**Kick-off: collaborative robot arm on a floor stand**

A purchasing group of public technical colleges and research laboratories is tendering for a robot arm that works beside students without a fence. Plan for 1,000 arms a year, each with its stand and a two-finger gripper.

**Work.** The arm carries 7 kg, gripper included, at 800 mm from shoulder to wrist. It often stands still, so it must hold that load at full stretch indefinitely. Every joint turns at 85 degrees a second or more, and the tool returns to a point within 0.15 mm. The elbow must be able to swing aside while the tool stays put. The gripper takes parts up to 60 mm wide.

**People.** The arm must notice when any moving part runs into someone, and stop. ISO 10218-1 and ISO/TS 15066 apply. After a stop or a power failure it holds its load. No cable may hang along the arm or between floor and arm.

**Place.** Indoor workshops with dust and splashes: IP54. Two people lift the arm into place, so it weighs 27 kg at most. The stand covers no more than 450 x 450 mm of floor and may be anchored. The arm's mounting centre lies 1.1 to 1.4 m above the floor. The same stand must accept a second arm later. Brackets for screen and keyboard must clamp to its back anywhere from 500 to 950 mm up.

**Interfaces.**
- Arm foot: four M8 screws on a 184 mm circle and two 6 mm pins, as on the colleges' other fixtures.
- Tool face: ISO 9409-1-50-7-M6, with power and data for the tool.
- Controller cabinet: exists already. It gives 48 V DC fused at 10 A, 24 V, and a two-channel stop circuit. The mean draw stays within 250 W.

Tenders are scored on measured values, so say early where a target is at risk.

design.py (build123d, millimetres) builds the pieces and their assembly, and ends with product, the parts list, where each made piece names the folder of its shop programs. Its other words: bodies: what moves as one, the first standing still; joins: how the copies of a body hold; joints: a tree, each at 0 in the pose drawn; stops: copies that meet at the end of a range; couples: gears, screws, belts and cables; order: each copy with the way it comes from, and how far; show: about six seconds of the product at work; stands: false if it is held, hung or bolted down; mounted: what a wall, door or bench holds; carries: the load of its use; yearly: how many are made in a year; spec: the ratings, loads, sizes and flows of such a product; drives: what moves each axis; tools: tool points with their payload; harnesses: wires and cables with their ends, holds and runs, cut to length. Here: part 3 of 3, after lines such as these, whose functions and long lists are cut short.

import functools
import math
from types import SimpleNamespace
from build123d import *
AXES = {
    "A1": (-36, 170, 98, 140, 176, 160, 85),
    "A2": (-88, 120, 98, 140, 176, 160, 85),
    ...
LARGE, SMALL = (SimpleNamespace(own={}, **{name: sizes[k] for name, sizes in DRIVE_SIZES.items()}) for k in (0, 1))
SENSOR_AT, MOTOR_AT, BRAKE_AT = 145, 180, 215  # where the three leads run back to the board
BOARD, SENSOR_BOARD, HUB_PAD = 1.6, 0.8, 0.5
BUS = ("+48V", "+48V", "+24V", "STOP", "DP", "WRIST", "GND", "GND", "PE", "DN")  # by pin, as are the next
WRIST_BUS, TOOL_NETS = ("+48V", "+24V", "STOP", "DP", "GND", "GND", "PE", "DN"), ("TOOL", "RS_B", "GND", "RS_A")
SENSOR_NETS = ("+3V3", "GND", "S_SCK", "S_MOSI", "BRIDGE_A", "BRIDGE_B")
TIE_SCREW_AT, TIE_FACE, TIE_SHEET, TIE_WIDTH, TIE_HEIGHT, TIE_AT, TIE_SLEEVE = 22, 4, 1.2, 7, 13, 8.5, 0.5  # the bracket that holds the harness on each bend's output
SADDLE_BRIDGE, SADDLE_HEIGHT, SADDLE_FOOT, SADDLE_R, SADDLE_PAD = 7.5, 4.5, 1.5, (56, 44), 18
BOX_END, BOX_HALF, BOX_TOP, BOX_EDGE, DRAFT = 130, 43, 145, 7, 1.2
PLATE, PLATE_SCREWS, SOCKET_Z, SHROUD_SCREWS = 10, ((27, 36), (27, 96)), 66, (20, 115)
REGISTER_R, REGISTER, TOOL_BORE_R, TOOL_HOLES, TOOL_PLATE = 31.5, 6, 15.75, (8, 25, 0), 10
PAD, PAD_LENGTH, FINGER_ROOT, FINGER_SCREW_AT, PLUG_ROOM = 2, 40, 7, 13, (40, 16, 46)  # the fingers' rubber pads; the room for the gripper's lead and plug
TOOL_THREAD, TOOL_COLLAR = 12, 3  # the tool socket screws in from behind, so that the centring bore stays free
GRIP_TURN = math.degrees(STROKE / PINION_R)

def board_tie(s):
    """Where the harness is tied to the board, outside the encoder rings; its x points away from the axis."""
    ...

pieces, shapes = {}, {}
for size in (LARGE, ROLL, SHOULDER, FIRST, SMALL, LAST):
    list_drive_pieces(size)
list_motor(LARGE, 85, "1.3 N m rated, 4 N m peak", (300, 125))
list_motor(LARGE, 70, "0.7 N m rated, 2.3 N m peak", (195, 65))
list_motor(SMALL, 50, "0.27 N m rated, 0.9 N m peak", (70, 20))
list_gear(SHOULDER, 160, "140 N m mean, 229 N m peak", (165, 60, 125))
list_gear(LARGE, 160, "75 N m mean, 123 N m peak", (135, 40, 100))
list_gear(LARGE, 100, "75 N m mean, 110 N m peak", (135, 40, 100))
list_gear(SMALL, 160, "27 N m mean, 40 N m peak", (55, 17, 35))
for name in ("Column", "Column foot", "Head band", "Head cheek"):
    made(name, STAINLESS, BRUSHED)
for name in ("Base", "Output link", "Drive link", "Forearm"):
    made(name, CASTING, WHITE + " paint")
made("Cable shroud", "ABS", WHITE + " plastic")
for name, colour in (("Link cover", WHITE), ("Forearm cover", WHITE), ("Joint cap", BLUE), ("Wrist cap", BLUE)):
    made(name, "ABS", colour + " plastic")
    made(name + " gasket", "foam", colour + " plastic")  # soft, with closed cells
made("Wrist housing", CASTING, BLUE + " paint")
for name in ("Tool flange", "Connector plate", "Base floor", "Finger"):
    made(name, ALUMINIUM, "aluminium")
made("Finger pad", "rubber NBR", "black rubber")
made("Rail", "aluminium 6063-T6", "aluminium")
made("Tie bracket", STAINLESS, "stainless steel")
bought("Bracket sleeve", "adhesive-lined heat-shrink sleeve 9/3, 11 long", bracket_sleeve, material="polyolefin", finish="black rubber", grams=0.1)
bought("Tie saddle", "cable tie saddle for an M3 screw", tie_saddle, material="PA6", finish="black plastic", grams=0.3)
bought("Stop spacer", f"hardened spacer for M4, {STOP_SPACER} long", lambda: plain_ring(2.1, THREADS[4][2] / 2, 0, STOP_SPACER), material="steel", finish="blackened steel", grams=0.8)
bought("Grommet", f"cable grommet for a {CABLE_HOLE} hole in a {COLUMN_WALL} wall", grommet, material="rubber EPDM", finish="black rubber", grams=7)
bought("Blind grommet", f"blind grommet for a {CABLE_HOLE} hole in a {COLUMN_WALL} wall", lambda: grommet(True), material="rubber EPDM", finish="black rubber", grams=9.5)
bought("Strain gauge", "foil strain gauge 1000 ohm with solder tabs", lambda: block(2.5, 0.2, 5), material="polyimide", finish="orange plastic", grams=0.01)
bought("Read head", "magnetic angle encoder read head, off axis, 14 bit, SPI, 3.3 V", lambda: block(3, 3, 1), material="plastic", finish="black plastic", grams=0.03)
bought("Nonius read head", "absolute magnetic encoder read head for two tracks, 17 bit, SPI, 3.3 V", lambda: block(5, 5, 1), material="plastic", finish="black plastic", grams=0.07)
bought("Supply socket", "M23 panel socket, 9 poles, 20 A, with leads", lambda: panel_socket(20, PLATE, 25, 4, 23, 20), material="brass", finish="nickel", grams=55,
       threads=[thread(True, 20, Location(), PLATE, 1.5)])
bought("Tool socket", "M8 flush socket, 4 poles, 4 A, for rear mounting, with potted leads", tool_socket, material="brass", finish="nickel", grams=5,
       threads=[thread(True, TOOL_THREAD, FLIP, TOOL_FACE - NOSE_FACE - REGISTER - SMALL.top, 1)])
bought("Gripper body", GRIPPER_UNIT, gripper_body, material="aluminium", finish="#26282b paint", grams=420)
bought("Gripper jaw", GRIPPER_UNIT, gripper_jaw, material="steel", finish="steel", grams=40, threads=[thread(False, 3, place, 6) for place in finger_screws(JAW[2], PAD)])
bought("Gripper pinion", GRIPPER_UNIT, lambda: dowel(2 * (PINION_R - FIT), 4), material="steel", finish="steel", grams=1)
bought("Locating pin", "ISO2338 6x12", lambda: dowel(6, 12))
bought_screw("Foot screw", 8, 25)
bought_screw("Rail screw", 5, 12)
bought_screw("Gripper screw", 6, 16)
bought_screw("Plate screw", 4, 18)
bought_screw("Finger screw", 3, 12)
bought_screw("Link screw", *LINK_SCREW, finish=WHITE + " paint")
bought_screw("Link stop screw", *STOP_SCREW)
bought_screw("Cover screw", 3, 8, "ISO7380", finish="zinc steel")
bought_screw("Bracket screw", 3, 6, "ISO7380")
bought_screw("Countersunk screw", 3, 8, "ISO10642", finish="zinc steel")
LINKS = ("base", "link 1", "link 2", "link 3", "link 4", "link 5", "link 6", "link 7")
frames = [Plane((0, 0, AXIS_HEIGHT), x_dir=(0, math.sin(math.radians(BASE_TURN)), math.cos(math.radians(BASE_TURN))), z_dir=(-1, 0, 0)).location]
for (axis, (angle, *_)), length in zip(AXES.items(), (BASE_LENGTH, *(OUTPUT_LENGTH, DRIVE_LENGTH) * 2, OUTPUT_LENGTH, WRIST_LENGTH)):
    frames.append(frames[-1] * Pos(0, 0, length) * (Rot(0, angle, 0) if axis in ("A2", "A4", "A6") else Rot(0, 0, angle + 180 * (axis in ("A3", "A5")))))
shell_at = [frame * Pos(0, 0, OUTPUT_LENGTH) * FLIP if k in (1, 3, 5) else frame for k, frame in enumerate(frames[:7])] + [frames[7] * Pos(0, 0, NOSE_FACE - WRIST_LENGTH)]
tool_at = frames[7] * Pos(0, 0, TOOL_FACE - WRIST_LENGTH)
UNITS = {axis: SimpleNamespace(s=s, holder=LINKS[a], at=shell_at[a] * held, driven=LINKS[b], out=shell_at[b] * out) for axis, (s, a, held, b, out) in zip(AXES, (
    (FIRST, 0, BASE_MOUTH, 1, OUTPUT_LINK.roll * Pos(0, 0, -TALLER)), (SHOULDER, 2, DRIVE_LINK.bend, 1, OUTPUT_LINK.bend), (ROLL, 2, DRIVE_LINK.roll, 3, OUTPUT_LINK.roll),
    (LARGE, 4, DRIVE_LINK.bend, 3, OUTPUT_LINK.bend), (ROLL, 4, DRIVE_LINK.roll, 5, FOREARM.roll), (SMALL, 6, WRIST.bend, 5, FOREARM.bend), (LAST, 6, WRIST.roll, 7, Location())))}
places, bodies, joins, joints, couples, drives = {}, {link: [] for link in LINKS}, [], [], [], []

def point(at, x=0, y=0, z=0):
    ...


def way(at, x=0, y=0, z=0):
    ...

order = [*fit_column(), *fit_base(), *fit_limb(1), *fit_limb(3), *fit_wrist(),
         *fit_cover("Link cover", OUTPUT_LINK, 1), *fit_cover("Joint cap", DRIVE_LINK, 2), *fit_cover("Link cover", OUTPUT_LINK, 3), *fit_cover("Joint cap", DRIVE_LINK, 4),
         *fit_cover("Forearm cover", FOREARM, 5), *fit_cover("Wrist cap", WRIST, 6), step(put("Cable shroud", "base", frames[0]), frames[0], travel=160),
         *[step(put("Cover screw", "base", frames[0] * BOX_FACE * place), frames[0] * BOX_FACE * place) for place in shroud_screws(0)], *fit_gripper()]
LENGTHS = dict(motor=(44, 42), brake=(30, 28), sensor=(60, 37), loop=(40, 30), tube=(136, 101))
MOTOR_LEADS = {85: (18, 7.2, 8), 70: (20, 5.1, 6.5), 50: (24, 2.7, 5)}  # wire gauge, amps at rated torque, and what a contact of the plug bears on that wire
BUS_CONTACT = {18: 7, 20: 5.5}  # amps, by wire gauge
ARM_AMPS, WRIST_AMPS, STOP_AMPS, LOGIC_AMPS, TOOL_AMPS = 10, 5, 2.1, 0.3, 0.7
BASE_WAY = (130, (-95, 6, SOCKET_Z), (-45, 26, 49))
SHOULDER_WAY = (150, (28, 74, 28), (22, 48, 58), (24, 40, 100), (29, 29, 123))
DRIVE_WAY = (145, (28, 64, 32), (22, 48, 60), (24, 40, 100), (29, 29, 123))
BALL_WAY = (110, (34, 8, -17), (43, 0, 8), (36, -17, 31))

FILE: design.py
# Under each long link's cover the leads of its two drives meet in a plug pair: the way from the roll drive's tube to the saddle and on to the plug;
# the place where the plugs meet, whose wires point along z; and the way from there to the bend's bracket
OUTPUT_WAY = SimpleNamespace(there=(150, (0, 2, 130), (0, 22, 90), (0, 52, 74)), on=(55, (8, 64, 34)), pair=(24, 68, 0), back=(70, (20, 68, -30), (2, 70, -24), (0, 66, -6)))
FOREARM_WAY = SimpleNamespace(there=(165, (0, 5, 140), (0, 35, 112), (0, 66, 78), (0, 83, 58)), on=(36, (8, 85, 27)), pair=(17, 86, 0), back=(50, (12, 86, -25), (-4, 87, -18), (-2, 88, -5)))


def socket(axis, ref, **more):
    return dict(board=UNITS[axis].board, ref=ref, **more)


def drive_harnesses(axis):
    """The leads of motor, brake and torque sensor run back along the drive and round the rim of its board."""
    u, k = UNITS[axis], int(UNITS[axis].s.wrist)
    s, motor, brake, sensor = u.s, *(u.rear * Rot(0, 0, angle) for angle in (MOTOR_AT, BRAKE_AT, SENSOR_AT))

    def harness(name, start, ref, at, through, wires, **plug):
        return dict(name=f"{axis} {name}", after=u.built, ends={"unit": start, "board": socket(axis, ref, **plug)},
                    runs=[["unit", LENGTHS[name][k], *(point(at, r, 0, z) for r, z in through), "board"]],
                    wires=[[net, f"unit.{pin}", f"board.{pin}", size, amps] for pin, (net, size, amps) in enumerate(wires, 1)])

    coils = dict(on=u.stator, by="lead", at=point(motor, s.lead_r, 0, s.stator_foot), out=way(motor, z=-1), row=way(motor, y=1), pitch=(1.8, 1.1)[k])
    coil = dict(on=u.brake, by="lead", at=point(brake, s.brake_r, 0, s.brake_foot + 2), out=way(brake, x=1), row=way(brake, y=1), pitch=1.25)
    (gauge, amps, contact), rim = MOTOR_LEADS[AXES[axis][-1]], (s.board_r + 4, s.board)
    return [harness("motor", coils, "J3", motor, ((s.lead_r + 1, s.motor_back - 6), (s.board_r - 2, s.brake_foot - 2), (s.board_r + (4, 8)[k], s.board)),
                    [(net, f"AWG{gauge} PTFE {colour}", amps) for net, colour in zip("UVW", ("brown", "black", "grey"))], fitted_in_place=True, amps=contact),
            harness("brake", coil, "J4", brake, (rim,), [(net, f"AWG26 PTFE {colour}", 0.21) for net, colour in (("COIL", "red"), ("BRAKE", "blue"))]),
            harness("sensor", dict(board=u.sensor_board, ref="J1"), "J5", sensor, ((s.stack[1], s.motor_back), (s.stack[1] - 1, s.board + 2)),
                    [(net, f"AWG30 PTFE {colour}", 0.02) for net, colour in zip(SENSOR_NETS, ("red", "black", "yellow", "green", "white", "blue"))])]


def through_joint(axis, r):
    """From J2 in a loop to the tie on the board, then along the axis, where the loose wires take up the twist: that tie, the way to it and the way on.
    All ties are closed at mid travel."""
    u = UNITS[axis]
    s, tie = u.s, u.board_at * board_tie(u.s)
    hold = dict(tie=u.board, at=point(tie, z=BOARD + r), along=way(tie, x=1))
    return hold, [LENGTHS["loop"][s.wrist], point(tie, 10, -7, 7)], [point(tie, 2 - s.tie[0], 0, -3), point(u.at, z=-20), point(u.out, 1, 0, s.dish - 8)]


def bus_wires(wrist, first=None):
    """first gives the pins at the start, where these differ. The data pair has a twist of its own, and is listed as two wires"""
    nets, gauge, amps = (WRIST_BUS, 20, WRIST_AMPS) if wrist else (BUS, 18, ARM_AMPS)
    kinds = {"+48V": (gauge, "red", amps / nets.count("+48V")), "GND": (gauge, "black", (amps + STOP_AMPS + LOGIC_AMPS) / 2), "PE": (gauge, "green-yellow", 0),
             "STOP": (22, "yellow", STOP_AMPS), "+24V": (24, "orange", LOGIC_AMPS), "DP": (26, "white", 0.02), "DN": (26, "blue", 0.02)}
    return [[net, f"in.{start}", f"out.{pin}", "AWG{} PTFE flex {}".format(*kinds[net]), kinds[net][2]]
            for pin, (net, start) in enumerate(zip(nets, first or range(1, 11)), 1) if net in kinds]


def along_link(k, route):
    return [route[0], *(point(shell_at[k], *spot) for spot in route[1:])]


def joint_harnesses(k, route):
    """Each drive is built and tried with its own lead, whose housings go on after it is threaded."""
    roll, bend = UNITS[f"A{k}"], UNITS[f"A{k + 1}"]
    wrist, names = bend.s.wrist, (f"Lead of A{k}", f"Lead of A{k + 1}")
    r, amps = (2.1, BUS_CONTACT[20]) if wrist else (2.7, BUS_CONTACT[18])
    plug = dict(keyed="marked housing", amps=amps)
    pair = [dict(by=f"Micro-Fit 2x{5 - wrist}", body=LINKS[k], at=point(shell_at[k], *route.pair), out=way(shell_at[k], z=side), row=way(shell_at[k], x=1),
                 mates=other, after=bend.joined, fitted_in_place=True, amps=amps) for side, other in ((1, names[1] + ".in"), (-1, names[0] + ".out"))]
    (near, loop, tube), (far, last_loop, last_tube) = through_joint(f"A{k}", r), through_joint(f"A{k + 1}", r)
    saddle = dict(tie=roll.saddle[0], at=point(roll.saddle_at, SADDLE_BRIDGE, 0, SADDLE_HEIGHT + r), along=way(roll.saddle_at, x=1), after=bend.joined)
    bracket = dict(tie=bend.sleeve[0], at=point(bend.out, TIE_FACE - TIE_SLEEVE - r, 0, bend.s.dish + TIE_AT), along=way(bend.out, z=1))
    there, wires = along_link(k, route.there), bus_wires(wrist, (6, 3, 4, 5, 7, 8, 9, 10) * wrist)
    wires[0][0] = "WRIST>" * wrist + wires[0][0]
    return [dict(name=names[0], after=roll.built, ends={"in": socket(f"A{k}", "J2", **plug), "out": pair[0]}, holds={"board": near, "saddle": saddle}, wires=wires,
                 runs=[["in", *loop, "board", LENGTHS["tube"][0] + roll.s.longer + roll.s.taller + there[0], *tube, *there[1:], "saddle", *along_link(k, route.on), "out"]]),
            dict(name=names[1], after=bend.built, ends={"in": pair[1], "out": socket(f"A{k + 1}", "J2", **plug)}, holds={"bracket": bracket, "board": far}, wires=bus_wires(wrist),
                 runs=[["in", *along_link(k, route.back), "bracket", LENGTHS["tube"][wrist] + bend.s.longer, *last_tube[::-1], "board", *last_loop, "out"]])]


def link_harness(k, route):
    """Between the two drives that one link holds."""
    bend, roll = f"A{k}", f"A{k + 1}"
    wrist = UNITS[bend].s.wrist
    amps = BUS_CONTACT[20 if wrist else 18]
    return dict(name=f"Bus {bend} to {roll}", after=UNITS[roll].built, ends={"in": socket(bend, "J1", after=UNITS[bend].seated, amps=amps), "out": socket(roll, "J1", amps=amps)},
                runs=[{"via": ["in", *along_link(k, route), "out"], "cover": "ties"}], wires=bus_wires(wrist))


def end_harnesses():
    hold, loop, tube = through_joint("A7", 1.1)
    supply = dict(on="Supply socket-1", by="lead", at=point(frames[0], -BOX_END, 0, SOCKET_Z), out=way(frames[0], x=1), row=way(frames[0], y=1), pitch=1.9)
    tool = dict(on="Tool socket-1", by="lead", at=point(shell_at[7], z=SMALL.top - TOOL_COLLAR), out=way(tool_at, z=-1), row=way(tool_at, x=1), pitch=1.1)
    plug = dict(on="Tool socket-1", by="M8 4", at=point(tool_at, z=-REGISTER), out=way(tool_at, z=1), row=way(tool_at, x=1))
    gripper = dict(on="Gripper body-1", by="lead", at=point(tool_at, 14, 0, PLUG_ROOM[2]), out=way(tool_at, z=-1), row=way(tool_at, y=1), pitch=1.1)
    wires = [[net, f"in.{pin}", f"out.{pin}", f"AWG26 PTFE flex {colour}", amps]
             for pin, (net, colour, amps) in enumerate(zip(TOOL_NETS, ("brown", "white", "blue", "black"), (TOOL_AMPS, 0.02) * 2), 1)]
    return [dict(name="Bus socket to A1", after="Supply socket-1", ends={"in": supply, "out": socket("A1", "J1", amps=BUS_CONTACT[18])},
                 runs=[{"via": ["in", *along_link(0, BASE_WAY), "out"], "cover": "ties"}], wires=bus_wires(False)),
            dict(name="A7 to tool socket", after="@link 7", ends={"in": socket("A7", "J2"), "out": tool}, holds={"board": hold},
                 runs=[["in", *loop, "board", LENGTHS["tube"][1] - 5, *tube, "out"]], wires=wires),
            # The gripper is plugged in before it is set down, and its lead then lies in its body.
            dict(name="Gripper lead", after="Locating pin-3", ends={"in": plug, "out": gripper}, wires=wires,
                 runs=[["in", 75, point(tool_at, -6, 0, 38), point(tool_at, -14, 4, 26), point(tool_at, 0, 5, 30), point(tool_at, 14, 0, 32), "out"]])]


harnesses = [*end_harnesses(), *joint_harnesses(1, OUTPUT_WAY), link_harness(2, SHOULDER_WAY), *joint_harnesses(3, OUTPUT_WAY), link_harness(4, DRIVE_WAY),
             *joint_harnesses(5, FOREARM_WAY), link_harness(6, BALL_WAY), *(harness for axis in AXES for harness in drive_harnesses(axis))]


def copies(piece):
    shape = shapes[piece]()
    return [place * shape for place in places[piece]]


if __name__ == "__main__":
    assembly = Compound(children=[
        *copies("Column foot"),  # Column foot
        *copies("Column"),  # Column
        *copies("Head band"),  # Head band
        *copies("Head cheek"),  # Head cheek
        *copies("Rail"),  # Rail
        *copies("Rail screw"),  # Rail screw
        *copies("Grommet"),  # Grommet
        *copies("Blind grommet"),  # Blind grommet
        *copies("Locating pin"),  # Locating pin
        *copies("Base"),  # Base
        *copies("Motor housing 85"),  # Motor housing 85
        *copies("Stator 85"),  # Stator 85
        *copies("Motor shaft"),  # Motor shaft
        *copies("Rotor 85"),  # Rotor 85
        *copies("Rear bearing inner ring"),  # Rear bearing inner ring
        *copies("Rear bearing outer ring"),  # Rear bearing outer ring
        *copies("Retaining ring"),  # Retaining ring
        *copies("Torque sensor"),  # Torque sensor
        *copies("Sensor board"),  # Sensor board
        *copies("Strain gauge"),  # Strain gauge
        *copies("Flexspline plate"),  # Flexspline plate
        *copies("Shaft seal"),  # Shaft seal
        *copies("Friction shim"),  # Friction shim
        *copies("Diaphragm"),  # Diaphragm
        *copies("Flexspline 25 long i160"),  # Flexspline 25 long i160
        *copies("Flexspline screw"),  # Flexspline screw
        *copies("Base bearing housing"),  # Base bearing housing
        *copies("Dowel"),  # Dowel
        *copies("Spigot O-ring"),  # Spigot O-ring
        *copies("Stack screw"),  # Stack screw
        *copies("Shoulder input shaft"),  # Shoulder input shaft
        *copies("Wave generator 25 long i160"),  # Wave generator 25 long i160
        *copies("Circular spline 25 long i160"),  # Circular spline 25 long i160
        *copies("Front bearing inner ring"),  # Front bearing inner ring
        *copies("Front bearing outer ring"),  # Front bearing outer ring
        *copies("Wave generator screw"),  # Wave generator screw
        *copies("Base output flange"),  # Base output flange
        *copies("Base centre tube"),  # Base centre tube
        *copies("Outer clamp ring"),  # Outer clamp ring
        *copies("Output seal"),  # Output seal
        *copies("Base main bearing inner ring"),  # Base main bearing inner ring
        *copies("Base main bearing outer ring"),  # Base main bearing outer ring
        *copies("Base inner shim"),  # Base inner shim
        *copies("Inner clamp ring"),  # Inner clamp ring
        *copies("Shoulder brake body"),  # Shoulder brake body
        *copies("Shoulder brake disc"),  # Shoulder brake disc
        *copies("Brake housing"),  # Brake housing
        *copies("Tube bearing inner ring"),  # Tube bearing inner ring
        *copies("Tube bearing outer ring"),  # Tube bearing outer ring
        *copies("Output encoder ring"),  # Output encoder ring
        *copies("Motor encoder ring"),  # Motor encoder ring
        *copies("Drive board"),  # Drive board
        *copies("Nonius read head"),  # Nonius read head
        *copies("Read head"),  # Read head
        *copies("Brake screw"),  # Brake screw
        *copies("Board standoff"),  # Board standoff
        *copies("Board screw"),  # Board screw
        *copies("Base outer shim"),  # Base outer shim
        *copies("Clamp ring screw"),  # Clamp ring screw
        *copies("Base spline screw"),  # Base spline screw
        *copies("Stop spacer"),  # Stop spacer
        *copies("Base stop screw"),  # Base stop screw
        *copies("Base drive screw"),  # Base drive screw
        *copies("Connector plate"),  # Connector plate
        *copies("Plate screw"),  # Plate screw
        *copies("Supply socket"),  # Supply socket
        *copies("Base floor"),  # Base floor
        *copies("Countersunk screw"),  # Countersunk screw
        *copies("Foot screw"),  # Foot screw
        *copies("Drive link"),  # Drive link
        *copies("Motor housing 70"),  # Motor housing 70
        *copies("Stator 70"),  # Stator 70
        *copies("Rotor 70"),  # Rotor 70
        *copies("Flexspline 25 i160"),  # Flexspline 25 i160
        *copies("Bearing housing"),  # Bearing housing
        *copies("Input shaft"),  # Input shaft
        *copies("Wave generator 25 i160"),  # Wave generator 25 i160
        *copies("Circular spline 25 i160"),  # Circular spline 25 i160
        *copies("Roll output flange"),  # Roll output flange
        *copies("Centre tube"),  # Centre tube
        *copies("Main bearing inner ring"),  # Main bearing inner ring
        *copies("Main bearing outer ring"),  # Main bearing outer ring
        *copies("Inner shim"),  # Inner shim
        *copies("Brake body"),  # Brake body
        *copies("Brake disc"),  # Brake disc
        *copies("Outer shim"),  # Outer shim
        *copies("Spline screw"),  # Spline screw
        *copies("Roll stop screw"),  # Roll stop screw
        *copies("Drive screw"),  # Drive screw
        *copies("Shoulder bearing housing"),  # Shoulder bearing housing
        *copies("Output flange"),  # Output flange
        *copies("Shoulder centre tube"),  # Shoulder centre tube
        *copies("Tie bracket"),  # Tie bracket
        *copies("Bracket sleeve"),  # Bracket sleeve
        *copies("Bracket screw"),  # Bracket screw
        *copies("Tie saddle"),  # Tie saddle
        *copies("Output link"),  # Output link
        *copies("Link stop screw"),  # Link stop screw
        *copies("Link screw"),  # Link screw
        *copies("Output screw"),  # Output screw
        *copies("Flexspline 25 i100"),  # Flexspline 25 i100
        *copies("Wave generator 25 i100"),  # Wave generator 25 i100
        *copies("Circular spline 25 i100"),  # Circular spline 25 i100
        *copies("Wrist housing"),  # Wrist housing
        *copies("Motor housing 50"),  # Motor housing 50
        *copies("Stator 50"),  # Stator 50
        *copies("Wrist motor shaft"),  # Wrist motor shaft
        *copies("Rotor 50"),  # Rotor 50
        *copies("Wrist rear bearing inner ring"),  # Wrist rear bearing inner ring
        *copies("Wrist rear bearing outer ring"),  # Wrist rear bearing outer ring
        *copies("Wrist retaining ring"),  # Wrist retaining ring
        *copies("Wrist torque sensor"),  # Wrist torque sensor
        *copies("Wrist sensor board"),  # Wrist sensor board
        *copies("Wrist flexspline plate"),  # Wrist flexspline plate
        *copies("Wrist shaft seal"),  # Wrist shaft seal
        *copies("Wrist friction shim"),  # Wrist friction shim
        *copies("Wrist diaphragm"),  # Wrist diaphragm
        *copies("Flexspline 17 i160"),  # Flexspline 17 i160
        *copies("Wrist flexspline screw"),  # Wrist flexspline screw
        *copies("Wrist bearing housing"),  # Wrist bearing housing
        *copies("Wrist dowel"),  # Wrist dowel
        *copies("Wrist spigot O-ring"),  # Wrist spigot O-ring
        *copies("Wrist stack screw"),  # Wrist stack screw
        *copies("Wrist input shaft"),  # Wrist input shaft
        *copies("Wave generator 17 i160"),  # Wave generator 17 i160
        *copies("Circular spline 17 i160"),  # Circular spline 17 i160
        *copies("Wrist front bearing inner ring"),  # Wrist front bearing inner ring
        *copies("Wrist front bearing outer ring"),  # Wrist front bearing outer ring
        *copies("Wrist wave generator screw"),  # Wrist wave generator screw
        *copies("Wrist output flange"),  # Wrist output flange
        *copies("Wrist centre tube"),  # Wrist centre tube
        *copies("Wrist outer clamp ring"),  # Wrist outer clamp ring
        *copies("Wrist output seal"),  # Wrist output seal
        *copies("Wrist main bearing inner ring"),  # Wrist main bearing inner ring
        *copies("Wrist main bearing outer ring"),  # Wrist main bearing outer ring
        *copies("Wrist inner shim"),  # Wrist inner shim
        *copies("Wrist inner clamp ring"),  # Wrist inner clamp ring
        *copies("Wrist brake body"),  # Wrist brake body
        *copies("Wrist brake disc"),  # Wrist brake disc
        *copies("Wrist brake housing"),  # Wrist brake housing
        *copies("Wrist tube bearing inner ring"),  # Wrist tube bearing inner ring
        *copies("Wrist tube bearing outer ring"),  # Wrist tube bearing outer ring
        *copies("Wrist output encoder ring"),  # Wrist output encoder ring
        *copies("Wrist motor encoder ring"),  # Wrist motor encoder ring
        *copies("Flange drive board"),  # Flange drive board
        *copies("Wrist brake screw"),  # Wrist brake screw
        *copies("Wrist board standoff"),  # Wrist board standoff
        *copies("Wrist board screw"),  # Wrist board screw
        *copies("Wrist outer shim"),  # Wrist outer shim
        *copies("Wrist clamp ring screw"),  # Wrist clamp ring screw
        *copies("Wrist spline screw"),  # Wrist spline screw
        *copies("Wrist drive screw"),  # Wrist drive screw
        *copies("Wrist drive board"),  # Wrist drive board
        *copies("Tool flange"),  # Tool flange
        *copies("Tool socket"),  # Tool socket
        *copies("Forearm"),  # Forearm
        *copies("Wrist output screw"),  # Wrist output screw
        *copies("Link cover gasket"),  # Link cover gasket
        *copies("Link cover"),  # Link cover
        *copies("Cover screw"),  # Cover screw
        *copies("Joint cap gasket"),  # Joint cap gasket
        *copies("Joint cap"),  # Joint cap
        *copies("Forearm cover gasket"),  # Forearm cover gasket
        *copies("Forearm cover"),  # Forearm cover
        *copies("Wrist cap gasket"),  # Wrist cap gasket
        *copies("Wrist cap"),  # Wrist cap
        *copies("Cable shroud"),  # Cable shroud
        *copies("Gripper body"),  # Gripper body
        *copies("Gripper pinion"),  # Gripper pinion
        *copies("Gripper jaw"),  # Gripper jaw
        *copies("Finger"),  # Finger
        *copies("Finger pad"),  # Finger pad
        *copies("Finger screw"),  # Finger screw
        *copies("Gripper screw"),  # Gripper screw
    ])

product = {
    "name": "Seven-axis collaborative robot arm on a column",
    "yearly": 1000,
    "pieces": pieces,
    "bodies": bodies,
    "joins": joins,
    "joints": sorted(joints, key=lambda joint: joint["name"]),  # each axis's whole range; the controller also keeps the arm off the column
    "couples": couples,
    "drives": sorted(drives, key=lambda drive: drive["joint"]),
    "stops": [{"joint": "grip", "at": 0, "between": ["Gripper jaw-1", "Gripper body-1"]}, {"joint": "grip", "at": GRIP_TURN, "between": ["Finger pad-1", "Finger pad-2"]}],
    # The 7 kg hold with their centre up to 60 beyond the tool face; further out the load falls, to 6.3 kg at 160.
    "tools": [{"on": "Tool flange-1", "at": point(tool_at), "payload_kg": 7}],
    "harnesses": harnesses,
    "order": order,
    "show": [{"move": {"A1": -45, "A2": 20, "A4": -35, "A6": 45}, "seconds": 1.2}, {"move": {"grip": 570}, "seconds": 0.7},
             {"move": {"A1": -75, "A2": 65, "A3": 70, "A4": -10, "A5": -90, "A6": 75, "A7": -110}, "seconds": 1.8},
             {"move": {"A7": 70}, "seconds": 1.3}, {"move": {"grip": 0}, "seconds": 0.7}, {"move": dict.fromkeys(AXES, 0), "seconds": 1.6}],
    "carries": [{"on": ["Tool flange-1"], "newtons": 69}],
    "spec": {"grams": 23900 + 52500 + 550, "volts": 48, "watts": 250, "ip": 54, "mates": [["Tool flange-1", "PCD 50"], ["Base-1", "PCD 184"]],
             "loads": [{"joint": drive["joint"], "newton_metres": drive["peak"]} for drive in drives if drive["joint"] in AXES]},
    "stands": False,
    "mounted": ["Column foot-1"],  # by four M16 floor anchors, which aren't drawn
}
